A company that leases robots to restaurants wants an indoor delivery robot that also advertises. It carries food to tables and dishes back, leads guests to their seats and shows pictures as it drives. Waiters load it and seated guests help themselves. It works among people, on tiles that may be wet, and guests lean on it and spill drinks. It must find its own way, notice obstacles low and high, stop at the press of a button, and charge at docks that the lessor already owns.

The lessor's technicians repair it on site with hand tools. It is a middle-priced product whose looks count. We build indoor service machines, 4,000 of these a year. We assemble by hand and have no welding shop.

| Need | Target or limit |
|---|---|
| Loads | three places, 10 kg each, 200 mm free above the middle of each |
| Highest load surface | 700 to 900 mm |
| Height | at most 1,250 mm |
| Aisle | turns on the spot within 550 mm |
| Mass | at most 45 kg, for two people to lift |
| Speed, full load | 1.2 m/s |
| Floors | 5 degree ramps, also wet; 5 mm sills |
| Stop from full speed, full load, dry floor | within 0.5 m |
| Sideways push at the top, empty | 30 N without a side lifting |
| Running time | 9 h a charge |
| Advertising picture | at least 200 x 360 mm, upright |
| Spill kept where plates stand | 0.15 l |
| Enclosure | IP 20 |
| Dock, behind the robot | two spring fingers, 91 and 123 mm above the floor, 10 mm travel; robot up to 45 mm off sideways; 29.2 V, 6 A |

# The design

**What the dining room asks**

I allow 38 kg for the robot, so 68 kg with 30 kg aboard. On a 5 degree ramp the slope takes 68 x 9.81 x 0.087 = 58 N, rolling about 13 N, and 0.5 m/s² another 34 N: 105 N together.

The worst tray load is a 10 kg stack of plates at an outer corner. Turning within 550 mm calls for a nearly round base, centred on the drive axle.

**Choices that set the layout**

| Choice | Taken | Weighed, and why it loses |
|---|---|---|
| Plates | two trays held from a column in front, a tub below | A rack with corner posts: the screen, 252 mm wide, still closes one side, and two more posts stand in the way at the guests' corners |
| Wheels | drive wheel and rear caster share a sprung rocker | All six wheels fixed: front casters on a 5 mm sill raise the axle 2.5 mm, and the drive wheels lose the floor |
| | | Only the drive wheels sprung: they keep about 148 N whatever the load. Wet, that pulls 0.3 x 148 = 44 N; the ramp needs 71 N |
| Drive | hub motors | Geared motors beside the wheels: motor and gearbox must fit the 70 mm between battery and swing arm, and the gears add noise and wear |

The column carries the advertising screen in front and leaves the trays open on three sides. Their rims lie at 528 and 787 mm.

**Six wheels on an uneven floor**

On each side two die-cast arms turn on one 10 mm pin, 60 mm behind the axle. One reaches forward to the drive wheel, the other back to a caster that touches the floor 87 mm behind the pin. The drive wheel therefore takes 87/147 of their load, about 3 to 2. A coil-over damper between the arms' ears holds them apart.

I estimate 148 N on the two drive wheels empty and 297 N loaded. The extra 74 N a wheel closes the 18.2 N/mm spring by 74 x 60/61/18.2 = 4 mm. Each arm can swing 6.7 degrees to its buffer, which is 7 mm at the drive wheel. Braking gives the tyre a larger share of that load, because the pin lies behind the axle and above the floor.

**Driving and stopping**

The 105 N on 140 mm wheels is 105 x 0.07/2 = 3.7 N m each. The hub motors give 4 N m rated and 12 peak, and 1.2 m/s is 164 rpm, so no gearing is needed. The axle's flats lie in a slot of the arm, held from below by a clamp with two M5 screws. Once its lead is unplugged above, a wheel comes out from below, and the clamp needn't pass over its plug.

The stop button has two contacts. One tells the controller; the other drops the drive relays and the driver's enable line. Without any supply a resistor brakes the motors. A switch behind the right hatch opens that loop, so a dead robot can be pushed. A pressure-sensitive edge, 8 mm thick, runs along the bumper and drops the drive relays too when it is pressed or its lead is cut.

**A slot for the scanner**

The lidar hangs from the upper deck in a slot between base and body, and sees about 260 degrees. Everything above therefore stands on four 15.9 mm posts behind it. Two gussets tie the uprights back to the deck over the slot.

Depth cameras look up from the bumper and down from under the chin. An infrared camera looks at the ceiling, and two fisheyes watch the trays.

**Trays held at one edge**

A 200 mm stack at an outer corner stands almost over one support, 247 mm from its root: 98 x 0.247 = 24 N m. The two root bolts sit 44 mm above the heel, so each pulls 24.2/0.044/2 = 275 N. With both trays loaded so, one upright bends by 2 x 98 x 0.232 = 45.5 N m. Its section modulus at a bolt hole is about 1,120 mm³, which gives 41 MPa.

**Spills and knocks**

Each tray has a well 6 mm deep. The column's liner hangs 12 mm into the lower well, so what runs down it lands where it can be wiped. Foam seals the support roots and the service lid. Behind the bumper the front caster bridge ends in a steel edge, less than 1 mm from the plastic at its closest.

**Pieces**

At 4,000 a year moulds and dies pay. The frame's plates stay laser-cut and folded, because that needs no special tools and no welds.

| Pieces | Material | Process and what it asks |
|---|---|---|
| Skins, cap, hatches | PC-ABS, painted | moulded, 3 mm skins; main skins part at the axle |
| Base shells, deck cover, bezel | PC-ABS | moulded; shell feet drilled afterwards, across the pull |
| Liners, lid, camera housing, key | ABS | moulded |
| Trays; tub | PA6-GF30; PP | moulded; trays ribbed |
| Screen cover, top window, lenses | PC | moulded |
| Plates, decks, beams, gussets, brackets | mild steel S235, zinc | laser and brake, 4.76, 3.04 and 1.9 mm; axle clamp 6.35 mm |
| Uprights, pivot forks | aluminium 6063-T6 | extruded, sawn, drilled |
| Suspension arms, tray supports | aluminium A380 | die cast; arms milled at their seats |
| Posts, pivot pins | free-cutting steel | turned |
| Dock contacts | brass CW617N, nickel | forged, tapped |
| Gaskets; mats; camera panes | foam; silicone; PC | die cut |
| Springs; circuit boards | spring steel; FR4 | coiled; etched |

Threads are cut straight into the 4.76 mm plate, nearly six turns for M5. Bought parts include motors, casters, dampers, battery, driver, computer, screens, cameras and lidar.

**Wires**

Motor leads loop beside the arms, and their 16 mm plugs pass 18 mm grommets. The trunk rises through a grommet in the upper deck. The stop cable climbs the left upright and the head's lead the right one, three clips on each.

**Building and repairing it**

Each side's running gear is built on its fork, then pinned and screwed to the bottom plate. Middle deck, electronics, battery, upper deck, rear skin and column follow, then front skin, cap, bezel, liners and trays. Base shells, computer, service lid and tub come last.

Under the tub, eight screws free the lid. With the computer lifted, the power board's plugs and fuses can be reached. The battery slides out to the rear once the rear shell and its door are off.

**Check**

| Target | Verdict |
|---|---|
| Three loads of 10 kg | to be tested; by the estimates above each support bolt takes 275 N of at least 6 kN, and the uprights 41 MPa where 6063-T6 yields at 170 |
| 200 mm free | met, 235 mm; about 223 mm under the upper tray's camera |
| Highest load surface | met, 782 mm on the mat |
| Height | met, 1,121 mm |
| Aisle | met, swept circle at most 484 mm |
| Mass | met by the allowance, 38 kg; the two brakes below have to fit into the 7 kg left |
| 1.2 m/s | met, 164 rpm; the motors' 150 W at 4 N m is 358 rpm |
| Ramp, wet | to be tested. Loaded, 0.3 x 297 = 89 N against 71; empty, 44 against 40 |
| 5 mm sill | missed from a standstill, at least when empty: two 50 mm casters under 123 N need at least 0.75 x 123 = 92 N, and dry tyres give at most 89. Stopped there, the controller must make it creep back 0.2 m and arrive rolling: at 0.3 m/s its 38 kg carry 1.7 J, and lifting 123 N by 5 mm takes 0.6 J; to be tested, and if it fails, the front casters must be larger |
| Stop | to be tested; estimate 0.40 m, if the motors brake as hard as the tyres grip. How far it runs when the stop button shorts their phases, or on the resistor alone, has to be worked out |
| Obstacles low and high | ahead, to be tested. Lidar and depth cameras miss some 100 degrees behind, where it backs into docks and away from sills: it needs a sensor there, which isn't in the model yet |
| Push | met by estimate: the support line passes 110 mm beside the centre of mass, 373 x 0.110 = 41 N m, or 37 N at the top; about 34 N with the casters turned inward |
| 9 h | to be tested: the pack holds 25.2 x 30 = 756 Wh, 80% of which is 605 Wh: 9.2 h at a mean 57 W, and 9 W to hold the brakes below open. In iron phosphate cells its bay takes only 512 Wh, 9.0 h at 57 W with no reserve for ageing. The cells are therefore nickel-based, 42 of 5 Ah in four rows, and seven in series suit the docks' 29.2 V; their fire safety has to be tested |
| Picture | met, 230 x 410 mm |
| Spill | met by estimate with the loads in the middle of the trays. At full load the springs let the robot lean back about 0.6 degrees, which takes 1.8 mm at the rim. Each upright bends back by 7.9 N m x 0.60 m/1,005 N m² = 0.0047, which takes another 0.8 mm. The rims stand 5 mm above the mats, so 0.1 m² x (5 - 1.8 - 0.8) mm = 0.24 l stays. The beams and the deck give too, and 0.9 mm more at the rim would leave just 0.15 l, so that has to be measured; rims 3 mm lower would keep only some 0.05 l. With both stacks at an outer corner one upright bends nearly three times as far, and what stays then has to be tested |
| IP 20 | to be tested |
| Dock | met sideways: strips about 120 mm long; 45 mm off centre their face lies 4.6 mm deeper, within the fingers' travel. With 30 kg aboard the rear sinks about 4 mm, which would put the fingers at the upper edge of strips at their own height. The strips therefore sit 2 mm higher, at 93 and 125 mm, and the fingers meet them 2 mm off the middle, below it when empty and above it when loaded. Some 2 mm of strip remain beyond that, so how far the fingers may stray from 91 and 123 mm has to be asked of the lessor; to be tested empty and loaded |
| Middle price | not costed |

There are four weak spots, and each could hurt someone. On a wet floor the loaded robot needs an estimated 0.67 m to stop. The controller must therefore allow 1.2 m/s only with 1 m clear ahead, and slow down as that shrinks. There is no mechanical brake, so without supply it creeps down a ramp. Each hub motor needs a spring-applied brake of 3 N m, as the ramp alone takes 58 x 0.07/2 = 2.0 N m, with a hand release for pushing that is reached through a hatch. Whether it fits the 12 mm between wheel and arm has to be worked out. The bumper's edge gives way by a few millimetres only, while the robot needs an estimated 0.40 m to stop from full speed. How hard it hits at each speed has to be tested, and a deeper, softer bumper or a lower speed near people must follow from that. A modest sideways push already unloads one front caster, though the rockers still hold the body. How far it tips under a leaning guest, and what a tray's edge then bears, has to be worked out before release.

The model doesn't have the brakes and the rear sensor yet. They hold up its release, and so do the tests of the pack and the bumper and the sums for a leaning guest.

design.py (build123d, millimetres) builds the pieces and their assembly, and ends with product, the parts list, where each made piece names the folder of its shop programs. Its other words: bodies: what moves as one, the first standing still; joins: how the copies of a body hold; joints: a tree, each at 0 in the pose drawn; stops: copies that meet at the end of a range; loops: pins that close a linkage; rolls: how it runs on the floor; springs: their two ends; cables: drawn only; order: each copy with the way it comes from, and how far; show: about six seconds of the product at work; along: threaded on before the wire is fixed; carries: the load of its use; yearly: how many are made in a year; spec: the ratings, loads, sizes and flows of such a product; drives: what moves each axis; tools: tool points with their payload. Part 1 of 5:

FILE: design.py
"""The nose points to -x; x = 0 is the drive axle."""
import math
from bisect import bisect
from functools import cache
from itertools import accumulate

from build123d import *


# ---- Mouldings ----
SKIN, WALL = 3, 2.5  # walls of the painted skins, and of base shells, liners and tub
COVE, SMALL_COVE = WALL / 2, 0.6  # radius of the inside corners between walls; at ribs, screw seats and thin walls
GAP, SKIN_GAP = 0.5, 1  # seam between two covers; between the skins, which are screwed to opposite ends of the upper deck
GATE_STUB, GATE_POCKET = 0.6, 10  # room for what is left of a gate: deep, and across at a sprue
FAR = 400  # beyond every cover
BOSS_D, PILOT_D, CLEAR_D = 7, 2.7, 3.9  # for 3.5 thread-forming screws
FOOT_T, FOOT_HOLE = 3, 6  # of a cover's foot; the shoulder of its screw takes the squeeze
TONGUE_T, TONGUE_DEPTH, TONGUE_REACH = 1.3, 6, 7  # a rib that reaches across a seam, behind the next cover
LAP, LAP_PLAY, LAP_Z, LAP_Y = 3, 0.3, (400, 1045), 15  # the bezel's edge lies on a lip of skin and cap, except at the gates

# ---- Body. A row is a cross-section: foot x, z; crown x, z; half width at the foot; fullness; lean of the flanks ----
BODY = [
    (0, 201, -219, 201, 208, 2.15, 0.02),
    (0, 280, -217, 280, 205, 2.15, 0.02),
    (0, 366, -214, 366, 201, 2.25, 0.02),
    (-8, 443, -205, 443, 197, 2.45, 0.04),
    (-36, 575, -198, 575, 188, 2.6, 0.08),
    (-64, 700, -196, 700, 181, 2.65, 0.11),
    (-79, 805, -198, 805, 177, 2.7, 0.12),
    (-79, 900, -203, 900, 173, 2.75, 0.13),
    (-75, 937, -208, 945, 171, 2.85, 0.13),
    (-69, 968, -219, 1000, 169, 3.0, 0.14),
    (-63, 990, -214, 1052, 167, 3.3, 0.15),
    (-55, 1008, -178, 1098, 165, 3.7, 0.17),
    (-46, 1023, -120, 1115, 163, 4.0, 0.18),
    (-37, 1033, -78, 1119.5, 162, 4.0, 0.18),
    (-30, 1039, -50, 1121, 161, 4.0, 0.18),
    (-24, 1043, -33, 1116, 160, 4.0, 0.18),
    (-17, 1047, -22, 1102, 159, 4.0, 0.18),
    (-8, 1052, -10, 1099, 158, 4.0, 0.18),
    (10, 1060, 10, 1099, 156, 3.8, 0.18),
    (60, 1073, 60, 1099, 146, 3.5, 0.18),
    (88, 1077, 88, 1097, 135, 3.2, 0.18),
    (104, 1078.5, 104, 1093, 121, 3.0, 0.18),
    (114, 1079.4, 114, 1088, 103, 3.0, 0.18),
    (120, 1079.8, 120, 1083.5, 85, 3.0, 0.18),
]
HIPS = [(0, 201, 211, 201, 208, 2.15, 0.02), (0, 280, 204, 280, 205, 2.15, 0.02), (0, 366, 197, 366, 201, 2.15, 0.02)]  # behind the axle
# Underside of the head: foot x, z; crown x, z
BELLY = [(-69, 971, -66, 969), (-64, 988, -57, 985), (-55, 1007, -42, 998), (-44, 1025, -27, 1008), (-25, 1043, -8, 1018), (10, 1060, 19, 1032),
         (40, 1069, 45, 1042), (77, 1076, 77, 1051), (96, 1078, 96, 1056), (108, 1079, 108, 1060), (115, 1079.5, 114.6, 1065), (120, 1079.8, 119.5, 1072)]
BELLY_N, BELLY_LEAN = 4, 0.35
# Edges of the yellow skin, seen from the side: x, z
BACK_EDGE = [(230, 292), (136, 310), (70, 323), (26, 336), (0, 348), (-17, 366), (-26, 384), (-32, 405), (-46, 476), (-65, 608), (-79, 740), (-82, 838),
             (-79, 904), (-69, 971), (-55, 1007), (-36, 1034), (-10, 1051), (40, 1069), (86, 1077), (135, 1081)]
FRONT_EDGE = [(-235, 358), (-214, 366), (-199, 375), (-183, 391), (-173, 410), (-168, 443), (-166, 490), (-165, 560), (-164, 674), (-166, 805), (-169, 885),
              (-167, 937), (-161, 971), (-145, 1007), (-120, 1043), (-93, 1078), (-62, 1113), (-42, 1135)]
SKIN_TIP, BEZEL_FOOT, BEZEL_TOP = 1053, 367.5, 1120.5  # small lands in place of feather edges
NECK_SEAM = 944  # x + z along the seam of the head cap
HEM = (195, 221, 10, 58)  # lower edge of the skin, a step: from z, to z, starting at x, over a length
HEM_BEVEL, HEM_DRAFT = 6, 0.012
HEM_LUG = (3.5, 9, 3, 198.8)  # under the hem, each side of the seam: from it, long, deep, y
SKIN_TONGUES, SHELL_TONGUES, CAP_TONGUES = ((314,), (298,)), ((50, 130), (100,)), (-88, -68)  # z on the front and on the rear cover; x on the cap
CHIN, FACE_TILT, FACE_L = (-216, 975), 45, 204
FACE_PANEL, FACE_PLAY, FACE_RISE = (228.6, 143, 3.5), 1, 10.5  # outline of a 10.1 inch module, which sits above the middle
AD_Z, AD_WINDOW, AD_PANEL, AD_X = 651, (232, 412), (252, 430, 10), -164.5
COVER_T, COVER_HALF, COVER_FOOT, BOND = 2, 122, 377, 0.15
EYE_X, EYE_Z, EYE_CHIN = -186, 925, 884  # recess of the upper depth camera: its deepest line, and where it runs out below
EYE_HALF, EYE_WINDOW, PANE = (52, 60), (80, 13), (86, 24, 1)  # a dark pane closes each camera's window
STOP_AT, STOP_SEAT, STOP_WELL, STOP_DISH = (8, -73), 1088, 34, (48, 1093.5, 5.5)  # the dish: across, foot, depth
TOP_AT, TOP_D, TOP_SEAT, TOP_T, TOP_EYE, MIC_R = (28, 0), 85, 1096.7, 2.5, 22, 33
TOP_FLAT = (TOP_D + GAP) / 2 - GATE_STUB  # the top window has a flat for its gate
QUICK_AT, QUICK_SEAT, KEY, KEY_TOP, KEY_TILT = (98, 0), 1088.5, (14.4, 40), 7.2, 13  # the key's top, from the seat
FISHEYE_X, FISHEYE_Z, FISHEYE_SUNK = -35, 1007, 5
LINER_T, LINER_JOINT, LINER_TOP = 3, 400, 981
LINER_SKIRT = 388  # the column liner leans in and hangs into the well, so that what runs down it lands there
WELL_FINS = (-10, 10)  # they back the upper edge of each skin at the seam
# Load space, about the middle of the trays: z, front x, half width, fullness
SPACE_X = 28
SPACE = [(380, -139.5, 174.5, 2.6), (460, -145, 180, 2.6), (600, -145, 180, 2.6), (800, -145, 180, 2.6), (870, -141, 179, 2.7), (920, -117, 175, 3.2), (955, -85, 168, 4.2), (990, -48, 160, 5), (1050, 12, 146, 5)]
WELL_FLOOR = 264
LID, LID_N, LEDGE = (60, -52, 169, 118), (4, 2.5), 8  # service lid in the well's floor: middle, front and back x, half width
LID_BOSS, LID_RIB, LID_RIB_INSET, LID_RIB_PITCH = 9.4, (1.3, 5), 24.5, 56
GASKET_T, GASKET_SQUEEZED, GASKET_LOBE, INSERT = 3, 2, 18.6, (4, 5.7)
LEDGE_Z = WELL_FLOOR - WALL - GASKET_SQUEEZED
HATCH_Z, HATCH_FRAME, HATCH_LID, HATCH_Y, HATCH_R, HATCH_BACK = 262, (108, 56), (96, 45), 205.6, 235, 181
HATCH_PITCH, PORT_X, PORT_Z, MAGNET = 60, 12, 252, (8, 3)  # two ports behind each hatch

# ---- Base. Rows: z, crown x, half width ----
SKIRT_Z, BASE_TOP = 22, 146
NOSE = [(22, -214, 210), (30, -224, 214), (45, -231, 217), (65, -234, 217.5), (84, -220, 214.5), (150, -205, 211.3)]
TAIL = [(22, 213, 209), (28, 217, 213), (42, 219.5, 215), (146, 216, 211.5), (240, 209, 207)]
BROW = [(146, -210, 211.5), (240, -205, 207)]  # front of the deck cover
DECK_TOP, DECK_BEVEL = (162, 217, 10, 62), 9  # steps, as HEM
TAIL_RISE, TAIL_FALL = (146, 200, 14, 66), (200, 164, 118, 68)
BUMP_TIP, BUMP_HALF, BUMP_R, BUMP_BLEND, BUMP_WINDOW_Z = (-230, 113), (52, 78), 5, 10, 125.5
EDGE_T, EDGE_Z, EDGE_BACK, EDGE_LEAD = 8, (47, 63), -40, (-8, 55)  # pressure-sensitive edge on the bumper: thickness, heights, x of its ends; y, z of its lead
NECK = [(-114, 36), (-52, 118), (15, 176)]  # half its plan, before the round back
NECK_R = 190
GRILLE_AT, GRILLE_PITCH, GRILLE_COUNT, GRILLE_HOLE = (-80, 181), (3.6, 6.2), (11, 5), (1.8, 3.6)
GRILLE_FRAME, GRILLE_SEAM = (45, 34), (1, 0.4)  # the seam round a grille: wide, deep
LENS = [(153, 196.5), (135, 196.5), (127, 193), (116, 184), (103, 180), (71, 178), (55, 170.5), (103, 171), (128, 177), (141, 186)]  # y, z
LIGHT_X, LIGHT_AT, LIGHT_BOARD, LIGHT_SCREWS = 148, (107, 181), (62, 24), ((84, 174.8), (132, 187))
LIGHT_PLUG = -12  # from the board's middle
CONTACT_Z, CONTACT_L, CONTACT_W, CONTACT_X, CONTACT_PITCH, CONTACT_SEAT = (93, 125), 122, 10, 222.5, 80, 208.4  # 2 above the dock's fingers, as the rear sinks 4 at full load
CONTACT_BOSS, CONTACT_PROUD, CONTACT_THREAD = 7.4, 0.1, (6.2, 7.4)  # its bosses stand through the shell; tapped and drilled
CONTACT_SLOT = 1.6  # one boss of each contact stands in a hole, the other in a slot that is so much longer
CONTACT_WASHER, TAG, TAG_BARREL = (12, 1), (8.5, 0.8), (4, 7, 4.8)  # across, thick; the barrel: across, from the screw, long
FRONT_FEET, REAR_FEET = [(-85, 175), (-204, 20)], [(85, 175), (188, 42)]  # the second front pair holds on the caster bridge
# Ribs under the deck cover: bearing, radius where each starts, radius and height of the shell's edge that it backs
DECK_RIBS = [(0, 192, 212, 164), (60, 192, 205.5, 200), (110, 131, 206.5, 146), (145, 112, 204, 146), (180, 113.5, 203.5, 146)]

# ---- Trays and tub ----
TRAY_Z, TRAY_L, TRAY_W, TRAY_N = (525, 784), 340, 352, (2.6, 3.3)
TRAY_EDGE, TRAY_SLOPE = 7, 0.014  # thickness at the tip; rise of the underside
MAT_T, MAT_INSET, TRAY_WELL, TRAY_RIM = 1, 6, 3, 3  # the mat lies in a well, whose rim rises above the tray's top to keep a spill when the robot leans back
TRAY_SEAT = -TRAY_WELL - 3  # of the screws' heads under the mat
TRAY_SCREWS, SUPPORT_THREAD = (-100, 99), (9.4, 10.6)  # tapped and drilled
SUPPORT_Y, SUPPORT_W, SUPPORT_WEB, SUPPORT_EAR, SUPPORT_BOLT = 75, 18, 2.2, 17, -24
SEAT_X, EAR_T = -149, 5.15  # the beams' back face, and the ears that are bolted to it
SUPPORT_WINDOW, SEAL_W = [(-40, SUPPORT_W + 2, 60), (SUPPORT_BOLT, 2 * SUPPORT_EAR + 20, 22)], 5  # in the liner, for web and ears: middle, width, height
CHORD = [(SEAT_X, -68, 0), (-25, -23, 280), (116, -23, 25), (139, -11, 1)]  # x, below the tray's top, radius
STRUT_FIRST, STRUT_PITCH, STRUT_COUNT, STRUT_ANGLE = -131, 17.9, 15, 62
HOUSING = [(-81, -5), (-79, -24), (-71, -36), (-35, -36), (-22, -5)]  # x, below the tray's top
HOUSING_HALF, HOUSING_SCREW = 32, (-53, 23)
TUB_X, TUB_N, TUB_RIM, TUB_TOP = 35, 2.35, 391, 437
TUB = [(264, 132), (266, 139), (271, 144), (280, 149), (305, 155), (350, 165), (391, 171), (445, 174)]  # z, half size
HANDLE_HOLE, HANDLE_RUN, GRIP = (116, 92, 29), (56, 62), (91, 20, 1.5)  # top, bottom, height; flat, slope; length, height, rise

# ---- Chassis ----
T, HEAD_T, THIN = 4.76, 3.04, 1.9  # plate of 3/16 inch, sheet of 11 and of 14 gauge
BEND_R, HEAD_R, THIN_R = 5, 3, 2
FLOOR_Z, MID_Z, UPPER_Z = 25, 140, 224
FLOOR_TOP, MID_TOP, UPPER_TOP = FLOOR_Z + T, MID_Z + T, UPPER_Z + T
FLOOR_R, POST_D, POST_THREAD, POST_DRILLED = 203, 15.875, 12, 16
LOWER_POSTS = [(x, s * y) for x, y in ((-45, 104), (70, 68)) for s in (-1, 1)]
UPPER_POSTS = [(x, s * y) for x, y in ((-8, 100), (125, 93)) for s in (-1, 1)]
COVER_SCREWS = [(x, s * y) for x, y in ((-25, 124), (98, 134), (152, 76)) for s in (-1, 1)]
SKIN_SCREW_Y, SKIN_SCREW_Z, FRONT_FLANGE, REAR_FLANGE, SKIN_FOOT = 48, 248, -188, 173, (70, 163)
SEAM_FOOT, SHELF_IN, SHELF_T = (9, 189.5), 183.5, 1.6  # each skin is screwed to an ear of the upper deck beside the seam, on a shelf that is too thin to sink its flank
WELL_SCREWS, WELL_SEAT = [(x, s * y) for x, y in ((-37, 50), (101, 97)) for s in (-1, 1)], UPPER_TOP + 20
LID_SCREWS = [(-43, 0), (160, 0)] + [(x, s * y) for x, y in ((-27, 91), (60, 109), (136, 82)) for s in (-1, 1)]
LAND_SCREWS, LAND_IN, LAND_SUNK, LINER_PAD = (450, 735, 945), 11, 9, 3.5
LAND_COVE = (390, 945)  # between these heights the land meets the wall in a corner; above, it runs out flat
LAND_PILOT, LAND_CORED = 3, (31, 27, 32)  # their bosses are cored nearly to the flank: the mouth, and the depth at each height
LINER_SCREWS = [(s * (SUPPORT_Y + u * 24), z - 51) for z in TRAY_Z for s in (-1, 1) for u in (1, -1)]  # each side of a support, to squeeze its gasket
LINER_GATE, LINER_GATE_D = (0, 660), 6  # y, z of the stub of the column liner's sprue, on its back between the beams
BEZEL_BEAMS, BEZEL_SCREW_Y, BEAM_X = (405, 925), 85, SEAT_X - T
BROW_SCREW, BROW_TAB = (-118, 133, 1041), 16  # the bezel is screwed to the head frame behind the touchscreen
HEAD_TOP = 1060
HEAD_Z = HEAD_TOP - HEAD_T
CAP_SCREWS = [(x, s * y) for x, y in ((-14, 108), (45, 95)) for s in (-1, 1)] + [(-14, -44)]  # the last one takes a blow on the stop button
BELLY_SCREWS = [(x, s * y, z) for x, y, z in ((-5, 133, 1052), (86, 78, 1066)) for s in (-1, 1)]
BATTERY, BATTERY_X, BATTERY_PLAY = (276, 104, 102), 40, 0.5  # it lies on the bottom plate and slides out to the rear
BATTERY_FRONT, BATTERY_BACK, BATTERY_TOP = BATTERY_X - BATTERY[0] / 2, BATTERY_X + BATTERY[0] / 2, FLOOR_TOP + BATTERY[2]
BATTERY_PORTS, BATTERY_PORT_Z = {"power": -24, "bus": -8}, 105
STRAP_W, STRAP_BEND, STRAP_SCREWS = 40, 80, [(x, s * 84) for x in (-86, -66) for s in (-1, 1)]
DOOR, DOOR_SCREWS, FOAM, FOAM_SQUEEZED = (60, 44), [(193, s * 20) for s in (-1, 1)], (56, 36, 6), 4.2
DOOR_X = BATTERY_BACK + FOAM_SQUEEZED
COVER_GATE = (-62, 0)  # the stub of the deck cover's sprue stands in a hole of the upper deck
TRUNK_AT, TRUNK_D, FAN_AT, FAN_PITCH = (-14, 0), 40, (62, 79), 32
MOTOR_LEAD, LEAD_HOLE, MOTOR_PLUG = (16, 95), 26, 16
SERVICE_X, SERVICE_WINDOW = 52, [(74, 104), (90, 84)]  # in the upper deck, over the power board's plugs and fuses; the computer shuts it, on a gasket
FLANGE_T, SOCKET_DEPTH, SMALL_SOCKET, POWER_SOCKET = 3, 6, (9, 7), (16.5, 9)  # of the bought units
COMPUTER_AT, COMPUTER, COMPUTER_PITCH, COMPUTER_Z = (88, 0), (120, 90, 23), (100, 104), UPPER_TOP + GASKET_SQUEEZED
PORT_PITCH, PORT_ROW, PORTS = 11.5, 240, {"lidar": -2, "speakers": -1, "power": 0, "camera": 1, "panel": 2, "head": 3}  # in the computer's front
DRIVER_AT, DRIVER, DRIVER_PITCH = (16, 0), (90, 126, 30), (70, 138)
DRIVER_POWER, DRIVER_BUS, DRIVER_MOTOR_Z = (36, 28), (50, 55), 164
RESISTOR_AT, RESISTOR, RESISTOR_PITCH, RESISTOR_LEADS = (74, 101), (65, 27, 24), (35, 37), (10, 12)  # the middle deck is its heat sink; its leads: apart, height
BOARD_AT, BOARD, BOARD_PITCH, BOARD_LIFT, BOARD_T = (124, 0), (104, 130), (94, 120), 8, 1.6
# Plugs on the power board, from its middle
PLUGS = {"battery": (-42, -24), "driver": (-42, 28), "computer": (-42, 2), "driver bus": (-32, 56), "dock": (44, 0), "charger": (38, -42),
         "stop": (-22, -57), "switch": (-4, -57), "battery bus": (14, -57), "left light": (32, -57), "right light": (32, 57), "brake": (-30, 44), "bumper": (-42, -44)}
SPEAKER_AT, SPEAKER_TURN, SPEAKER, SPEAKER_PITCH = (-65, 70), 53, (56, 26, 60), 36
LIDAR_X, LIDAR_PITCH, LIDAR_HOLE = -149, 44, 16
CAMERA, CAMERA_PITCH, CAMERA_FOOT = (90, 20, 22), 28, 21
CAMERA_LOW, CAMERA_HIGH = (-177, 44.5), (959, 25.5)  # where each bracket bends, and how far it reaches

# ---- Running gear ----
WHEEL_D, WHEEL_W, WHEEL_Y = 140, 40, 176
AXLE_Z = WHEEL_D / 2  # as under the robot's weight, with all six wheels down; lifted, the drive wheels hang lower
RIM_D, RIM_SCREW_R = 108, 49
AXLE_D, AXLE_FLATS, AXLE_COLLAR, AXLE_STUB, STATOR_D, BEARINGS = 15, 12, 24, 4, 84, (-19, 8)
CASTER_D, CASTER_W, CASTER_H, CASTER_TRAIL, CASTER_PITCH, CASTER_PLATE, CASTER_BAY = 50, 18, 66, 13, 40, 52, 88
FRONT_CASTER, REAR_CASTER = (-160, 62), (134, 101)  # as far out as they can swivel inside the skirt
BRIDGE_X, BRIDGE_HALF, BRIDGE_SCREWS = (-158, -126), 102, [(x, s * 126) for x in (-150, -134) for s in (-1, 1)]
BRIDGE_NOSE, BRIDGE_NOSE_R, TIE_X = -225.5, 200, -119  # the front bridge backs the bumper; the bottom plate ends behind its casters
# On each side the drive wheel's swing arm and the rear caster's arm turn on one pin, and a coil-over between their ears holds them apart.
# They rock as one, so the two wheels share every load 3 to 2. The pin lies behind the drive axle, so braking loads the tyre
PIVOT_X, PIVOT_Z, ARM_W, ARM_WEB, ARM_FLANGE, ARM_BOSS = 60, 50, 22, 5, 4.5, 10.5
DAMPER_L, EYE_RISE, EYE_W, EYE_BOSS = 110, 61, 10, 8  # between its eyes; their height over the pin; their width; radius of an arm's ear
DAMPER_Y, DAMPER_Z = REAR_CASTER[1] + (ARM_W + EYE_W) / 2, PIVOT_Z + EYE_RISE
ARM_Y = DAMPER_Y + (ARM_W + EYE_W) / 2
ARM_RISE, ARM_INNER, STOCK = AXLE_Z - PIVOT_Z, ARM_Y - ARM_W / 2, 1  # stock is cast on what is milled
CASTER_PAD, CASTER_PAD_T = (REAR_CASTER[0] - PIVOT_X, CASTER_H - PIVOT_Z), 8  # from the pin
AXLE_SLOT, CLAMP, CLAMP_PITCH, CLAMP_THREAD = AXLE_D + 0.1, (38, 21.6, 6.35), 26, (11, 13)  # tapped and drilled
CLAMP_SEAT = ARM_RISE - AXLE_FLATS / 2 + 0.3  # the axle's flat stands proud of it, so that the clamp squeezes
CLAMP_SCREWS = [u * CLAMP_PITCH / 2 - PIVOT_X for u in (-1, 1)]
SWING_TOE, CASTER_TOE = PIVOT_X + CLAMP[0] / 2 - 1, CASTER_PAD[0] + CASTER_PLATE / 2 + 0.3  # how far each arm reaches from the pin
BUFFER, BUFFER_X = 15, 50  # from the pin, over each ear
SWING, TOP_OUT = 6.7, 1.9  # degrees: of each arm up to its buffer, 7 at the drive wheel and 10 at the caster; of the two apart, until the damper is drawn out
PIN_D, BUSH_D, FORK_L, FORK_LEG, FORK_BASE, FORK_PITCH = 10, 12, 48, 5, 8, (32, ARM_W + EYE_W)
FORK_PIN, FRAME_PIN = (3, 12), (4, 24)  # slotted spring pins, ISO 8752
FORK_GAP = ARM_W + 2.4
FORK_W = FORK_PITCH[1] + FORK_GAP + 2 * FORK_LEG
PIN_SHANK, PIN_HEAD, PIN_GROOVE, PIN_TIP = PIN_D - 0.05, (14, 2.5), (8, 1.1), 3.5  # the groove takes a DIN 6799 clip 8
PIN_GRIP, PIN_CENTRE = FORK_W + 0.2, 1.5  # from head to clip; depth of the centre hole
TUBE_D, TUBE_THREAD, STROKE, REBOUND = 20, (10, 34), 20, 2  # the spring goes on over the tube's eye and its M20 x 1 thread
RING, RING_FIRST, ROD_SEAT = (32, 6), 12, 19  # two ring nuts, DIN 981 KM4, set the spring and lock each other; seats are measured from their eyes
SPRING_SEAT = RING_FIRST + 2 * RING[1]
SPRING_WIRE, SPRING_D, SPRING_COILS, SPRING_FREE = 3.8, 30, 6.5, 70  # 18.2 N/mm; the damper bottoms before the coils close
SPRING_FITTED = DAMPER_L - SPRING_SEAT - ROD_SEAT

# ---- Column frame ----
UPRIGHT, UPRIGHT_WALL, UPRIGHT_X, UPRIGHT_IN, UPRIGHT_TOP = (25.4, 19.05), 2, -134.3, 124, 988
UPRIGHT_CELL = 6.5  # two cells; the bolts pass through the web between them
UPRIGHT_OUT = UPRIGHT_IN + UPRIGHT[1]
GUSSET_BOLTS, GUSSET_PINS, GUSSET_SCREWS = (250, 315), (260, 305), [(x, 161) for x in (-82, -50, -18)]
TRAY_BEAM_H, BEZEL_BEAM_H, BEAM_PITCH = 72, 40, 24
TRAY_BEAMS = [z - 40 for z in TRAY_Z]
HEAD_BOLTS, HEAD_PINS = (961, 973.5), (952, 982.5)  # the pins set the head and carry its moment
CHEEK_AT, CHEEK_HOLE = (-95, 1012), 22  # x, z: the leads from the column go into the head through a grommet in each cheek
# The advertising panel is held at its rim by four brackets: their y and width; from the rim to the screw in a bezel beam; depth of the rim's holes
PANEL_SCREW_Y, PANEL_BRACKET_W, PANEL_BRACKET_L, PANEL_THREAD = 102, 16, 45, 4
PANEL_SCREW_X, PANEL_RIMS = AD_X + AD_PANEL[2] / 2, (AD_Z - AD_PANEL[1] / 2, AD_Z + AD_PANEL[1] / 2)
CLIP_Z, CLIP_D, CLIP_W, CLIP_T, CLIP_BEND = (450, 660, 865), 5, 10, 1.2, 1  # cable clips: where they sit, cable, band
CLIP_HOLE, CLIP_HX, CLIP_END = 4.4, 10.5, 15.5  # screw hole; from the cable to the screw and to the legs' end
TOP_CAMERA_PITCH, MIC_PITCH, HUB_AT, HUB, HUB_PITCH = 26, 62, (-10, 62), (40, 72, 14), 40
HUB_PORTS = {"tray": (-1, 34), "camera": (-1, 46), "trunk": (-1, 58), "fisheye": (-1, 70), "screen": (-1, 82), "top": (1, 46), "microphones": (1, 58), "quick": (1, 70)}  # side, y
TRAY_PORT_X, TRAY_PORT_Z, TRAY_PORT_D, POD_D = -120, TRAY_Z[1] - 28, 10, 25  # the upper tray's camera plugs into a pod of the column liner, with room for the plug behind
HEAD_SCREWS = [(x, y + s * pitch / 2) for (x, y), pitch in ((TOP_AT, TOP_CAMERA_PITCH), (TOP_AT, MIC_PITCH), (HUB_AT, HUB_PITCH)) for s in (-1, 1)]


# ======== Curves and lofts ========
def curve(rows, knots=None):
    """A smooth run through a table that never overshoots it; by its first column, if no knots are given."""
    knots = knots or [r[0] for r in rows]
    steps = [b - a for a, b in zip(knots, knots[1:])]
    rates = [[(v - u) / h for u, v in zip(a, b)] for a, b, h in zip(rows, rows[1:], steps)]
    inner = [[3 * (g + h) / ((2 * h + g) / p + (h + 2 * g) / q) if p * q > 0 else 0 for p, q in zip(a, b)] for a, b, g, h in zip(rates, rates[1:], steps, steps[1:])]
    slopes = [rates[0], *inner, rates[-1]]

    def at(s):
        k = min(max(bisect(knots, s) - 1, 0), len(steps) - 1)
        t, h = (s - knots[k]) / steps[k], steps[k]
        return [(1 + 2 * t) * (1 - t) ** 2 * a + t * (1 - t) ** 2 * h * p + t * t * (3 - 2 * t) * b + t * t * (t - 1) * h * q
                for a, b, p, q in zip(rows[k], rows[k + 1], slopes[k], slopes[k + 1])]

    return at


def between(rows, z):
    """The row at height z, on straight lines between those of the table."""
    k = min(max(bisect([r[0] for r in rows], z) - 1, 0), len(rows) - 2)
    return [a + (b - a) * (z - rows[k][0]) / (rows[k + 1][0] - rows[k][0]) for a, b in zip(rows[k], rows[k + 1])]


def spread(first, last, count):
    return [first + (last - first) * k / count for k in range(count + 1)]


def root(f, low, high):
    for _ in range(40):
        low, high = ((low + high) / 2, high) if f((low + high) / 2) * f(low) > 0 else (low, (low + high) / 2)
    return low


@cache
def unit_arch(n, past, count):
    """Evenly spaced points (across, up) on half a superellipse, whose legs run on past its foot."""
    turns = [(math.cos(t), math.sin(t)) for t in spread(0, math.pi, 400)]
    fine = [(1, -past - 1e-9), *((c / (q := (abs(c) ** n + abs(s) ** n) ** (1 / n)), s / q) for c, s in turns), (-1, -past - 1e-9)]
    run = [0, *accumulate(math.dist(a, b) for a, b in zip(fine, fine[1:]))]
    table = [(s, *p) for s, p in zip(run, fine)]
    return [between(table, s)[1:] for s in spread(0, run[-1], count)]


def arch(row, past=0.0, count=20):
    """The points of one cross-section, from its +y foot over the crown to its -y foot."""
    x, z, crown_x, crown_z, half, n, lean = row
    depth = math.hypot(crown_x - x, crown_z - z)
    return [Vector(x + (crown_x - x) * v, (half - lean * v * depth) * u, z + (crown_z - z) * v) for u, v in unit_arch(n, past / math.hypot(depth, 2.5 * past), count)]


def ring(*arches):
    """A closed outline: one arch and its chord, or two arches foot to foot."""
    edges = [Edge.make_spline(a, parameters=list(range(len(a)))) for a in (arches[0], *([arches[0][-1], *b[-2:0:-1], arches[0][0]] for b in arches[1:]))]
    return Wire(edges if arches[1:] else [edges[0], Edge.make_line(arches[0][-1], arches[0][0])])


def level(z, crown, half, n=2.0, lean=0.02, inset=0.0, foot=0.0):
    """A level row, set in by so much."""
    return foot, z, crown - inset * math.copysign(1, crown - foot), z, half - inset, n, lean


def oval(z, middle, front, back, half, n, inset=0.0):
    """A closed plan outline; n is its fullness (before, behind)."""
    fore, aft = (arch(level(z, x, half, m, 0, inset, middle), count=16) for x, m in zip((front, back), n))
    return Wire([Edge.make_spline(fore[:-1] + aft[:0:-1], periodic=True, parameters=list(range(33)))])


def lofted(*runs):
    """One solid through runs of outlines. A run of two is a straight flank; runs meet in a crease."""
    flanks = [f for run in runs for f in Shell.make_loft(run, len(run) == 2).faces()]
    return Solid(Shell([Face(runs[0][0]), *flanks, Face(runs[-1][-1])]))


def faceted(rings):
    return lofted(*map(list, zip(rings, rings[1:])))


def along(rows):
    """The rows as a curve, and how far along it each one lies."""
    knots = [0, *accumulate((math.dist(a[:2], b[:2]) + math.dist(a[2:4], b[2:4]) + abs(a[4] - b[4]) / 2) / 2 for a, b in zip(rows, rows[1:]))]
    return curve(rows, knots), knots


def sections(rows, first, last, count, wall=0.0, past=4.0):
    """Outlines from row first to row last, set in by wall. Where the rows end in a tip, the room ends a wall short of it."""
    run, knots = along(rows)
    end = knots[last] if last != -1 or wall <= 0 else root(lambda s: run(s)[0] - rows[-1][0] + wall, knots[-4], knots[-1])
    rings = []
    for s in spread(knots[first], end, count):
        (x, z, crown_x, crown_z, half, n, lean), a, b = run(s), run(s - 3), run(s + 3)
        up, travel = Vector(crown_x - x, crown_z - z), Vector(b[2] - a[2], b[3] - a[3])
        way = up.normalized()
        crown = Vector(crown_x, crown_z) - way * (wall / max(abs(way.cross(travel.normalized()).Z), 0.45))
        foot = crown - way * (max((crown - Vector(x, z)).dot(way), 4) if wall > 0 else (crown - Vector(x, z)).length)
        half -= wall * min(math.hypot(1, (b[4] - a[4]) / math.dist(a[:2], b[:2])), 4)
        rings.append(ring(arch((foot.X, foot.Y, crown.X, crown.Y, half, n, lean), past)))
    return rings


def half_width(x, z):
    """Of the body, at a point on the back edge of its skin."""
    run, knots = along(BODY)
    off = lambda r: (r[2] - r[0]) * (z - r[1]) - (r[3] - r[1]) * (x - r[0])
    k = min(range(len(BODY)), key=lambda i: math.dist(BODY[i][:2], (x, z)))
    s = knots[-1] if x >= BODY[-1][0] else root(lambda s: off(run(s)), knots[max(k - 1, 0)], knots[min(k + 1, len(BODY) - 1)])
    foot_x, foot_z, crown_x, crown_z, half, n, lean = run(s)
    depth = math.hypot(crown_x - foot_x, crown_z - foot_z)
    rise = ((x - foot_x) * (crown_x - foot_x) + (z - foot_z) * (crown_z - foot_z)) / depth
    return (half - lean * rise) * (1 - (max(rise, 0) / depth) ** n) ** (1 / n)


# ======== Shapes seen from the side, which run right across the robot ========
def side(*parts, half=FAR):
    """parts: corners (x, z) and curved edges, in their order round the outline."""
    ends = [(p @ 0, p @ 1) if isinstance(p, Edge) else (Vector(p[0], 0, p[1]),) * 2 for p in parts]
    lines = [Edge.make_line(a[1], b[0]) for a, b in zip(ends, ends[1:] + ends[:1]) if (a[1] - b[0]).length > 1e-6]
    outline = Face(Wire([*(p for p in parts if isinstance(p, Edge)), *lines]))
    return Solid.extrude(outline.moved(Location((0, -half, 0))), (0, 2 * half, 0))


def edge(points, offset=0.0):
    """A smooth edge through points (x, z), offset to its right."""
    line = Edge.make_spline([Vector(x, 0, z) for x, z in points])
    if not offset:
        return line
    return Edge.make_spline([line @ t + Vector((line % t).Z, 0, -(line % t).X) * offset for t in spread(0, 1, 6 * len(points))])


def step_down(step, by):
    low, high, start, length = step
    return low - by, high - by, start + math.copysign(0.55, high - low) * by, length


def step_edge(step):
    low, high, start, length = step
    return Edge.make_bezier(*(Vector(start + length * k / 3, 0, z) for k, z in enumerate((low, low, high, high))))


def step_height(step, x):
    t = min(max((x - step[2]) / step[3], 0), 1)
    return step[0] + (step[1] - step[0]) * t * t * (3 - 2 * t)


def under(*steps, rise=0.0):
    """All below a row of steps; behind the last, the edge climbs by rise."""
    return side((-FAR, -FAR), (-FAR, steps[0][0]), *map(step_edge, steps), (FAR, steps[-1][1] + rise * (FAR - sum(steps[-1][2:]))), (FAR, -FAR))


def slab(x=(-FAR, FAR), y=(-FAR, FAR), z=(-FAR, 4 * FAR)):
    return Solid.make_box(x[1] - x[0], y[1] - y[0], z[1] - z[0], Plane((x[0], y[0], z[0])))


@cache
def before_back(offset=0.0):
    """All that lies before, below and above the C of the skin's back edge."""
    line = edge(BACK_EDGE, offset)
    return side((FAR, 0), (FAR, (line @ 0).Z), line, (FAR, (line @ 1).Z), (FAR, 3 * FAR), (-FAR, 3 * FAR), (-FAR, 0))


@cache
def before_front(offset=0.0):
    line = edge(FRONT_EDGE, offset)
    return side((-FAR, (line @ 0).Z), line, ((line @ 1).X, 3 * FAR), (-FAR, 3 * FAR))


def below_neck(offset=0.0):
    s = NECK_SEAM + offset * math.sqrt(2)
    return side((-FAR, 0), (-FAR, s + FAR), (FAR + 1, s - FAR - 1), (FAR + 1, 0))


def face_plane(depth=0.0):
    """The touchscreen's plane, about its middle: x to the robot's left, y up the slope, z outward."""
    c, s = math.cos(math.radians(FACE_TILT)), math.sin(math.radians(FACE_TILT))
    return Plane((CHIN[0] + c * FACE_L / 2, 0, CHIN[1] + s * FACE_L / 2), (0, -1, 0), (-s, 0, c)).offset(-depth)


def before_face(depth=0.0):
    return Solid.make_box(FAR, FAR, FAR / 2, face_plane(depth).shift_origin(face_plane(depth).from_local_coords((-FAR / 2, -FAR / 3, 0))))


@cache
def back_x(z):
    line = edge(BACK_EDGE)
    return (line @ root(lambda t: (line @ t).Z - z, 0, 1)).X


# ======== Small features ========
UP, DOWN = (Align.CENTER, Align.CENTER, Align.MIN), (Align.CENTER, Align.CENTER, Align.MAX)


def peg(at, way, length, d, draft=0.5):
    """A boss, pin or hole from at along way, which widens by its draft."""
    plane, far = Plane(at, z_dir=way), d / 2 + length * math.tan(math.radians(draft))
    return Solid.make_cone(d / 2, far, length, plane) if draft else Solid.make_cylinder(d / 2, length, plane)


def cup(at, way, length, d, draft, r=SMALL_COVE):
    """As peg, with its first edge rounded: the room of a pocket whose floor lies at at."""
    room = peg(at, way, length, d, draft)
    return room.fillet(r, room.edges().sort_by(Axis(at, way))[:1])


def pilot(at, way, depth, mouth=PILOT_D + 0.1):
    return peg(Vector(at) - Vector(way), way, depth + 1, mouth, -0.5)


def tapped_hole(plane, d, pitch, thread, depth):
    """Blind, into the face that plane lies on, and ending in the drill's point."""
    r = (d - pitch) / 2
    profile = [(0, 0), (d / 2, 0), (d / 2, -thread), (r, -thread), (r, -depth), (0, -depth - r * math.tan(math.radians(31)))]
    return Solid.revolve(Face(ring_of([plane.from_local_coords((u, 0, v)) for u, v in profile])), 360, Axis(plane.origin, plane.z_dir))


def rounded(width, height, r):
    outline = Face.make_rect(width, height)
    return outline.fillet_2d(min(r, min(width, height) / 2 - 0.05), outline.vertices())


def pad(plane, width, height, r, length, draft=1.0):
    """A rounded block from plane along its normal, which widens by its draft."""
    if not draft:
        return Solid.extrude(plane * rounded(width, height, r), plane.z_dir * length)
    return Solid.extrude_taper(plane * rounded(width, height, r), plane.z_dir * length, -draft)


def ring_of(points):
    return Wire.make_polygon(points)


def squircle(width, height, n=4.0):
    return Face(oval(0, 0, -width / 2, width / 2, height / 2, (n, n)))


def across_x(x, y, z, way=1):
    """A plane that faces along x, with its width across the robot."""
    return Plane((x, y, z), (0, way, 0), (way, 0, 0))


def across_y(x, y, z, way=1):
    return Plane((x, y, z), (1, 0, 0), (0, way, 0))


def both(shape):
    return [shape, shape.mirror(Plane.XZ)]


def inside_corners(part):
    """The edges where two faces meet in a sharp inside corner."""
    sides = {}
    for face in part.faces():
        for e in face.edges().filter_by(lambda e: e.length > 1e-4):
            sides.setdefault(e, []).append((face.normal_at(e @ 0.5), e % 0.5))
    return ShapeList(e for e, ((normal, way), *others) in sides.items() if others and normal.cross(others[0][0]).dot(way) < -0.4)


def tongues(at, way, side, body):
    """A rib on each flank of a cover, which reaches across the seam with a lead-in. at: the next cover's inner face at the seam;
    way: the mould's pull; side, body: what the cover fills, up to the middle of its wall."""
    plane = Plane(at, (0, 1, 0), way)
    blade = pad(plane.offset(-TONGUE_REACH), 2 * TONGUE_DEPTH, TONGUE_T, 0.3, 80, 0.55)
    corners = [(0.2, 3), (0.45, -3), (1.8, -TONGUE_REACH), (2 * TONGUE_DEPTH, -TONGUE_REACH), (2 * TONGUE_DEPTH, 3)]
    tip = Solid.extrude(Face(ring_of([plane.from_local_coords((-u, -3, v)) for u, v in corners])), plane.y_dir * 6)
    return both((blade & side & body) + (blade & tip))


def bores(points, d, first, last):
    """Upright holes."""
    return [peg((x, y, first), (0, 0, 1), last - first, d, 0) for x, y in points]


def grid(middle, pitch):
    return [(middle[0] + i * pitch[0] / 2, middle[1] + j * pitch[1] / 2) for i in (-1, 1) for j in (-1, 1)]


def pair(pitch):
    return [(0, -pitch / 2), (0, pitch / 2)]


def mirrored(points):
    """Half an outline, completed across the robot."""
    return [*points, *((x, -y) for x, y in points[::-1])]


# ======== Folded sheet. A hinge plane lies on the sheet's underside where a bend starts, with y pointing to the flange ========
def hinge(at, outward, up=(0, 0, 1)):
    return Plane(at, Vector(outward).cross(Vector(up)), up)


def bend_axis(plane, angle, t, r):
    return Axis(plane.from_local_coords((0, 0, t + r if angle > 0 else -r)), plane.x_dir * math.copysign(1, angle))


def bend(plane, length, angle, t=T, r=BEND_R):
    section = Face(ring_of([plane.from_local_coords((u * length / 2, 0, v * t)) for u, v in ((-1, 0), (1, 0), (1, 1), (-1, 1))]))
    return Solid.revolve(section, abs(angle), bend_axis(plane, angle, t, r))


def beyond(plane, angle, t=T, r=BEND_R):
    """The flange's plane, from the end of the bend."""
    axis = bend_axis(plane, angle, t, r)
    turned = lambda v: v.rotate(Axis((0, 0, 0), axis.direction), abs(angle))
    return Plane(axis.position + turned(plane.origin - axis.position), plane.x_dir, turned(plane.z_dir))


def flange(plane, length, reach, angle, t=T, r=BEND_R):
    """A bend and its plain flange with rounded corners."""
    outline = Face(ring_of([(-length / 2, 0), (length / 2, 0), (length / 2, reach), (-length / 2, reach)]))
    after = beyond(plane, angle, t, r)
    leaf = Solid.extrude(after * outline.fillet_2d(3, outline.vertices().group_by(Axis.Y)[-1]), after.z_dir * t)
    return [bend(plane, length, angle, t, r), leaf]


# ======== The body's skin ========
@cache
def column_body(wall=0.0):
    """From the hem to the neck."""
    rings = sections(BODY, 0, 12, 44, wall)
    z, low = BODY[0][1], HEM_BEVEL + 4
    hem = ring(arch(level(z - low, BODY[0][2], *BODY[0][4:], inset=low + wall * 1.5), 4))
    return lofted([hem, rings[0]], rings)


@cache
def screen_body(wall=0.0):
    """From below the screen to the crest of the head."""
    return lofted(sections(BODY, 1, 15, 52, wall))


@cache
def head_body(wall=0.0):
    rings = sections(BODY, 10, -1, 36, wall)
    return lofted(rings[:-4], *map(list, zip(rings[-5:], rings[-4:]))) if wall else lofted(rings)


@cache
def belly_body(wall=0.0):
    rows = [(*r, half_width(*r[:2]), BELLY_N, BELLY_LEAN) for r in BELLY]
    return lofted(sections(rows, 0, -1, 44, wall))


def hips_row(z, inset=0.0):
    return level(*between([(r[1], r[2], r[4]) for r in HIPS], z), *HIPS[0][5:], inset=inset)


def draped(row, step, past=0.0):
    """An arch that climbs over a step; row(z) gives the level row at each height."""
    return [arch(row(step_height(step, p.X)), past, 80)[k] for k, p in enumerate(arch(row(step[0]), past, 80))]


@cache
def hips_body(wall=0.0):
    low = HEM_BEVEL + 4
    foot, knee = (draped(lambda z: hips_row(z, inset), step_down(HEM, drop), 4) for inset, drop in ((low + 1.5 * wall, 4), (wall, -HEM_BEVEL)))
    return faceted([ring(a) for a in (arch(hips_row(HEM[0] - 15, low + 1.5 * wall), 4, 80), foot, knee, arch(hips_row(HIPS[-1][1], wall), 4, 80))])


def hatch_opening():
    return Solid.extrude(across_y(0, -FAR, HATCH_Z) * squircle(HATCH_FRAME[0] + GAP, HATCH_FRAME[1] + GAP), (0, 2 * FAR, 0))


def land_screws():
    """On the flat land along each edge of the column liner."""
    return [Vector(back_x(z), s * (half_width(back_x(z), z) - LAND_IN), z) for z in LAND_SCREWS for s in (-1, 1)]


def front_skin_side(lip=0.0):
    return before_back(-lip) & below_neck(-GAP / 2 - lip) & slab(x=(-FAR, -SKIN_GAP / 2 - lip))


def seam_screws(way):
    return [(way * SEAM_FOOT[0], s * SEAM_FOOT[1]) for s in (-1, 1)]


def seam_features(way, side, body):
    """Of the front (-1) or the rear skin (1): the lugs under its hem, and its shelves and tongues."""
    start, length, depth, y = HEM_LUG
    lug = pad(across_x(way * start, y, HEM[0] - depth / 2 + 0.5, way), 3.4, depth + 1, 0.5, length, -1)
    shelf = pad(across_x(way * (SEAM_FOOT[0] - 7), SHELF_IN + 15, UPPER_TOP + SHELF_T / 2, way), 30, SHELF_T - 0.2, 0.3, 120, 0.55)
    ribs = [t for z in SKIN_TONGUES[way > 0] for t in tongues((0, hips_row(z, SKIN)[4], z), (way, 0, 0), side, body)]
    return [*both(lug), *both(shelf & body), *ribs]


def foot_bores(points):
    return bores(points, FOOT_HOLE, UPPER_TOP - 1, UPPER_TOP + FOOT_T + 1)


def bezel_lip(zone):
    """The inner half of a cover's wall runs on under the bezel's edge."""
    return ((zone & before_front(GAP / 2 + 1)) - before_front(-LAP)) & screen_body(SKIN / 2 + LAP_PLAY)


def beside_gates(half, z):
    return slab(z=z) - slab(y=(-half, half))


def front_skin_seats():
    """On the upper deck's flange, and under the column liner's lands."""
    return [(FRONT_FLANGE, s * SKIN_SCREW_Y, SKIN_SCREW_Z) for s in (-1, 1)], [p - Vector(LAND_SUNK, 0, 0) for p in land_screws()]


def front_skin_pilots(lip=0.0):
    low, high = front_skin_seats()
    holes = [(p, 24, PILOT_D + 0.1) for p in low] + [(p, LAND_CORED[k // 2], LAND_PILOT) for k, p in enumerate(high)]
    return [pilot(p, (-1, 0, 0), depth + lip, mouth + 2 * lip) for p, depth, mouth in holes]


def front_skin_moulding():
    low, high = front_skin_seats()
    bosses = [peg(p, (-1, 0, 0), 40, BOSS_D) for p in low]
    bosses += [peg(p, (-1, 0, 0), 90, BOSS_D - 0.8) + pad(across_x(p.X - 1, p.Y + math.copysign(8, p.Y), p.Z, -1), 14, 1.6, 0.5, 80, 0.5) for p in high]
    with BuildPart() as skin:
        add(column_body())
        add((front_skin_side() & slab(z=(HEM[0], SKIN_TIP))) - hatch_opening() - before_front(GAP / 2), mode=Mode.INTERSECT)
        add(bezel_lip(slab(z=LAP_Z)))
        add(column_body(SKIN), mode=Mode.SUBTRACT)
        add([b & column_body(SKIN / 2) for b in bosses])
        add(front_skin_pilots(), mode=Mode.SUBTRACT)
        add(seam_features(-1, slab(x=(-FAR, -SKIN_GAP / 2)), column_body(SKIN / 2)))
    return skin.part


def make_front_skin():
    with BuildPart() as skin:
        add(front_skin_moulding())
        add(foot_bores(seam_screws(-1)), mode=Mode.SUBTRACT)
    return skin.part


def rear_skin_side(lip=0.0):
    return slab(x=(SKIN_GAP / 2 + lip, FAR))


def feet(x, y, z, body):
    """Two feet that reach in from a cover to their screws at x, and lie against a plate; z is their middle."""
    way = math.copysign(1, x)
    foot = pad(across_x(x - way * 7, y, z, way), 16, FOOT_T - 0.2, 0.3, 90, 0.55)
    return both((foot & body).solids().sort_by(SortBy.VOLUME)[-1])


def rear_skin_moulding():
    seats = [(REAR_FLANGE, s * SKIN_SCREW_Y, SKIN_SCREW_Z) for s in (-1, 1)]
    room = hips_body(SKIN)
    knee = room.edges().filter_by(GeomType.BSPLINE).sort_by_distance((HIPS[0][2], 0, HEM[1] + HEM_BEVEL))[:1]
    with BuildPart() as skin:
        add(hips_body())
        add((rear_skin_side() & before_back()) - hatch_opening() - under(HEM, rise=HEM_DRAFT), mode=Mode.INTERSECT)
        add(room.fillet(SKIN, knee), mode=Mode.SUBTRACT)
        add([peg(p, (1, 0, 0), 40, BOSS_D) & hips_body(SKIN / 2) for p in seats])
        add([pilot(p, (1, 0, 0), 25) for p in seats], mode=Mode.SUBTRACT)
        add(feet(*SKIN_FOOT, UPPER_TOP + FOOT_T / 2, hips_body(SKIN / 2)))
        add(seam_features(1, slab(x=(SKIN_GAP / 2, FAR)), hips_body(SKIN / 2)))
    return skin.part


def make_rear_skin():
    with BuildPart() as skin:
        add(rear_skin_moulding())
        add(foot_bores(mirrored([SKIN_FOOT]) + seam_screws(1)), mode=Mode.SUBTRACT)
    return skin.part


def eye_recess(grow=0.0):
    """Under the chin: the upper depth camera looks down through its ceiling."""
    x, deep = EYE_X + 1.2 * grow, 30
    run = (EYE_Z - EYE_CHIN) / 15
    profile = side((x, EYE_Z + 0.2 * grow), (x - deep, EYE_Z + 0.2 * grow + deep), (x - deep, EYE_Z - deep * run))
    plan = [ring_of([(u, s * (w + grow + flare), z) for w, z, s in ((EYE_HALF[0] - 6, 960, 1), (EYE_HALF[0] - 6, 960, -1), (EYE_HALF[1] + 6, 830, -1), (EYE_HALF[1] + 6, 830, 1))])
            for u, flare in ((EYE_X + 10, -2), (EYE_X - 40, 4))]
    return profile & lofted(plan)


def ad_window(grow=0.0):
    """The screen's opening, with a shroud that reaches back to the panel."""
    plane = across_x(AD_X - 0.5 + (0 if grow else 2), 0, AD_Z, -1)
    return lofted([(plane.offset(z) * rounded(AD_WINDOW[0] + 2 * g, AD_WINDOW[1] + 2 * g, 2 + g)).outer_wire() for z, g in ((0, grow), (60, grow + 2))]).transform_geometry(Matrix())


def bezel_room():
    return screen_body(SKIN) - before_face(SKIN) - eye_recess(SKIN) - ad_window(SKIN - 1)


def bezel_rebate():
    zone = beside_gates(LAP_Y - GAP, (LAP_Z[0] - GAP, 3 * FAR)) - ad_window(SKIN - GAP)
    return ((zone & before_front(1)) - before_front(-LAP - GAP)) & screen_body(SKIN / 2)


def brow_screws():
    x, y, z = BROW_SCREW
    return [(x, s * y, z) for s in (-1, 1)]

def make_bezel():
    seats = [(BEAM_X, s * BEZEL_SCREW_Y, z) for z in BEZEL_BEAMS for s in (-1, 1)]
    depth = FACE_PANEL[2]  # the window runs along x, as the mould opens
    window = rounded(FACE_PANEL[0] + 2 * FACE_PLAY, FACE_PANEL[1] + 2 * FACE_PLAY + depth, 2)
    room = bezel_room()
    with BuildPart() as bezel:
        add(screen_body() - before_face())
        add(before_front(-GAP / 2) & slab(z=(BEZEL_FOOT, BEZEL_TOP)), mode=Mode.INTERSECT)
        add(bezel_rebate(), mode=Mode.SUBTRACT)
        add(room, mode=Mode.SUBTRACT)
        fillet(inside_corners(bezel.part).filter_by(lambda e: room.shell().distance_to(e @ 0.5) < 0.01), COVE)
        add([eye_recess(), ad_window()], mode=Mode.SUBTRACT)
        add(pad(across_x(EYE_X, 0, EYE_Z + 10, -1), *EYE_WINDOW, 6, 25, 0), mode=Mode.SUBTRACT)
        add(Solid.extrude(face_plane(depth) * window.moved(Location((0, FACE_RISE + depth / 2))), (-10, 0, 0)), mode=Mode.SUBTRACT)
        add([peg(p, (-1, 0, 0), 60, BOSS_D) & screen_body(SKIN / 2) for p in seats])
        add([peg(p, (-1, 0, 0), 40, BOSS_D) - before_face(SKIN / 2) for p in brow_screws()])
        add([pilot(p, (-1, 0, 0), 27) for p in seats] + [pilot(p, (-1, 0, 0), 25) for p in brow_screws()], mode=Mode.SUBTRACT)
    return bezel.part


def make_camera_pane():
    """Dark to the eye, clear to infrared."""
    with BuildPart() as pane:
        with BuildSketch():
            RectangleRounded(*PANE[:2], 6)
        extrude(amount=PANE[2])
    return pane.part


def make_screen_cover():
    top = CHIN[1] + 40
    with BuildPart() as cover:
        add(screen_body(-BOND - COVER_T))
        add(pad(across_x(AD_X + 5, 0, (COVER_FOOT + top) / 2, -1), 2 * COVER_HALF, top - COVER_FOOT, 60, 80, 0) - before_face(GAP), mode=Mode.INTERSECT)
        add(screen_body(-BOND), mode=Mode.SUBTRACT)
        add(pad(across_x(AD_X, 0, EYE_CHIN + 32, -1), 2 * EYE_HALF[1] - 2, 64, 12, 70, 0), mode=Mode.SUBTRACT)
    return cover.part


def key_well(grow=0.0):
    return pad(Plane((*QUICK_AT, QUICK_SEAT - grow)), KEY[0] + GAP + 2 * grow, KEY[1] + GAP + 2 * grow, KEY[0], 14, 1)


def cap_seats(grow=0.0):
    """Wells for the stop button in its dish, the top window and the quick button's key."""
    across, foot, depth = STOP_DISH
    wells = [(STOP_AT, STOP_SEAT, STOP_WELL), (STOP_AT, foot + depth, across), (TOP_AT, TOP_SEAT, TOP_D + GAP)]
    dish = Solid.make_cone(STOP_WELL / 2 + grow, across / 2 + grow, depth, Plane((*STOP_AT, foot - grow)))
    return [*(peg((*at, z - grow), (0, 0, 1), 1108 - z + grow, d + 2 * grow, 2) for at, z, d in wells), dish, key_well(grow)]


def cap_room(wall=SKIN):
    return head_body(wall).cut(*cap_seats(wall - 0.5))


def cap_side(lip=0.0):
    return before_back(-lip) - below_neck(GAP / 2 + lip)


def make_head_cap():
    seats = [(x, y, HEAD_TOP) for x, y in CAP_SCREWS] + [(x, y, z + WALL) for x, y, z in BELLY_SCREWS]
    mics = [(TOP_AT[0] + p.position.X, TOP_AT[1] + p.position.Y) for p in PolarLocations(MIC_R, 6).local_locations]
    with BuildPart() as cap:
        add(head_body())
        add(cap_side() - before_front(GAP / 2), mode=Mode.INTERSECT)
        add(bezel_lip(beside_gates(LAP_Y, (0, 3 * FAR)) - below_neck(GAP / 2)))
        add(cap_room(), mode=Mode.SUBTRACT)
        for x in CAP_TONGUES:  # they back the skin's edge
            add(tongues((x, half_width(x, NECK_SEAM - x) - SKIN - 0.2, NECK_SEAM - x), (0, 0, 1), slab() - below_neck(GAP / 2), head_body(SKIN / 2)))
        add(cap_seats(), mode=Mode.SUBTRACT)
        holes = [(STOP_AT, 16.2), (TOP_AT, 30), (QUICK_AT, 12.2), *((p, 2.5) for p in mics)]
        add([peg((*at, QUICK_SEAT - 8), (0, 0, 1), 20, d, 0) for at, d in holes], mode=Mode.SUBTRACT)
        roof = slab(z=(HEAD_TOP + 20, 1200)) - head_body(SKIN / 2)
        add([peg(p, (0, 0, 1), 70, BOSS_D) - roof for p in seats])
        add([pilot(p, (0, 0, 1), min(28, 1090 - p[2])) for p in seats], mode=Mode.SUBTRACT)
    return cap.part


def top_eye_room(lip=0.0):
    return peg((0, 0, TOP_T - 0.5 + lip), (0, 0, -1), TOP_T, TOP_EYE - 5 + 2 * lip, 20)


def make_top_window():
    with BuildPart() as window:
        with BuildSketch():
            Circle(TOP_D / 2)
            with PolarLocations(MIC_R, 6):
                Circle(1, mode=Mode.SUBTRACT)
            split(bisect_by=Plane.YZ.offset(TOP_FLAT), keep=Keep.BOTTOM)
        extrude(amount=TOP_T)
        with Locations((0, 0, TOP_T)):  # the camera looks through this raised, thinner spot
            Cone(TOP_EYE / 2, TOP_EYE / 2 - 1, 1, align=UP)
        add(top_eye_room(), mode=Mode.SUBTRACT)
    return window.part


KEY_SKIRT, KEY_STEM, KEY_WALL = 3.3, (8.4, 1.8), 1.2  # from the seat: the skirt clears the switch's rim, and the stem stands on its button
KEY_L = KEY[1] + GAP - 2 * GATE_STUB  # its gate is on one end


def key_block(inset=0.0):
    top = Plane((0, 0, KEY_TOP - inset)).rotated((0, KEY_TILT, 0))
    return pad(Plane.XY.offset(KEY_SKIRT - inset), KEY[0] - 2 * inset, KEY_L - 2 * inset, KEY[0], 9, -1).split(top, Keep.BOTTOM)


def make_quick_key():
    with BuildPart() as key:
        add(key_block())
        add(key_block(KEY_WALL), mode=Mode.SUBTRACT)
        add(peg((0, 0, KEY_STEM[1]), (0, 0, 1), 8, KEY_STEM[0], 1) & (key_block(KEY_WALL / 2) + slab(z=(0, KEY_SKIRT))))
        add(peg((0, 0, KEY_STEM[1]), (0, 0, 1), 8, KEY_STEM[0] - 2 * KEY_WALL, -1) & (key_block(KEY_WALL) + slab(z=(0, KEY_SKIRT))), mode=Mode.SUBTRACT)
        fillet(inside_corners(key.part), SMALL_COVE)
    return key.part


# ======== Liners ========
@cache
def load_space(grow=0.0):
    run, rings = curve(SPACE), []
    for z in spread(SPACE[0][0], SPACE[-1][0], 33):
        _, front, half, n = run(z)
        front -= grow * math.hypot(1, (run(z + 1)[1] - run(z - 1)[1]) / 2)
        rings.append(ring(arch(level(z, front, half + grow, n, 0, foot=SPACE_X), count=24)))
    return lofted(rings)


def land_wells(grow=0.0):
    return [cup(p - Vector(LAND_SUNK - WALL + grow, 0, 0), (1, 0, 0), 15, 8 + 2 * grow, 1) for p in land_screws()]


def column_liner_room(lip=0.0):
    return before_back(lip) - load_space(WALL - lip)


def support_windows(grow=0.0, first=SEAT_X - 3):
    return [pad(across_x(first, s * SUPPORT_Y, z + dz), w + 2 * grow, h + 2 * grow, 1.5 + grow, 40, 1) for z in TRAY_Z for s in (-1, 1) for dz, w, h in SUPPORT_WINDOW]


def liner_cups(grow=0.0):
    """For the screws that hold the liner to the beams."""
    return [peg((max(SEAT_X + LINER_PAD - 2 * grow, SEAT_X), y, z), (1, 0, 0), 30, 8.4 + 2 * grow, 1) for y, z in LINER_SCREWS]


def socket_pod(inset=0.0):
    return peg((TRAY_PORT_X - inset, 0, TRAY_PORT_Z), (-1, 0, 0), TRAY_PORT_X - SEAT_X - 2, POD_D - 2 * inset, 2)


def make_support_gasket():
    """At its free thickness. It lies on the beam round a support's root, and the liner's collar presses into it."""
    with BuildPart() as gasket:
        with BuildSketch():
            for grow, mode in ((SEAL_W, Mode.ADD), (0, Mode.SUBTRACT)):
                for middle, width, height in SUPPORT_WINDOW:
                    with Locations((0, middle)):
                        RectangleRounded(width + 2 * grow, height + 2 * grow, 1.5 + grow, mode=mode)
        extrude(amount=GASKET_T)
    return gasket.part


def window_collars():
    """Round each window, they reach back to the gasket."""
    with BuildSketch() as outline:
        for middle, width, height in SUPPORT_WINDOW:
            with Locations((0, middle)):
                RectangleRounded(width + 2 * WALL, height + 2 * WALL, 1.5 + WALL)
        offset(amount=WALL)
        offset(amount=-WALL)
    return [Solid.extrude_taper(across_x(SEAT_X + GASKET_SQUEEZED, s * SUPPORT_Y, z) * outline.sketch.face(), (40, 0, 0), -1) for z in TRAY_Z for s in (-1, 1)]


def column_liner_back():
    """All before the liner, with its corners rounded."""
    stub = peg((SEAT_X, *LINER_GATE), (1, 0, 0), 30, LINER_GATE_D, 1)
    wall = load_space(WALL).fuse(stub, *window_collars(), *liner_cups(WALL)).solid()
    room, flanks = before_back() - wall.fillet(COVE, inside_corners(wall)), slab(z=LAND_COVE)
    lower = (room & flanks).solid()
    creases = [e for e in lower.edges() if e.length > FAR and abs((e @ 0.5).Y) < FAR / 2 and e.geom_type != GeomType.LINE]
    return [lower.fillet(COVE, creases), room - flanks]
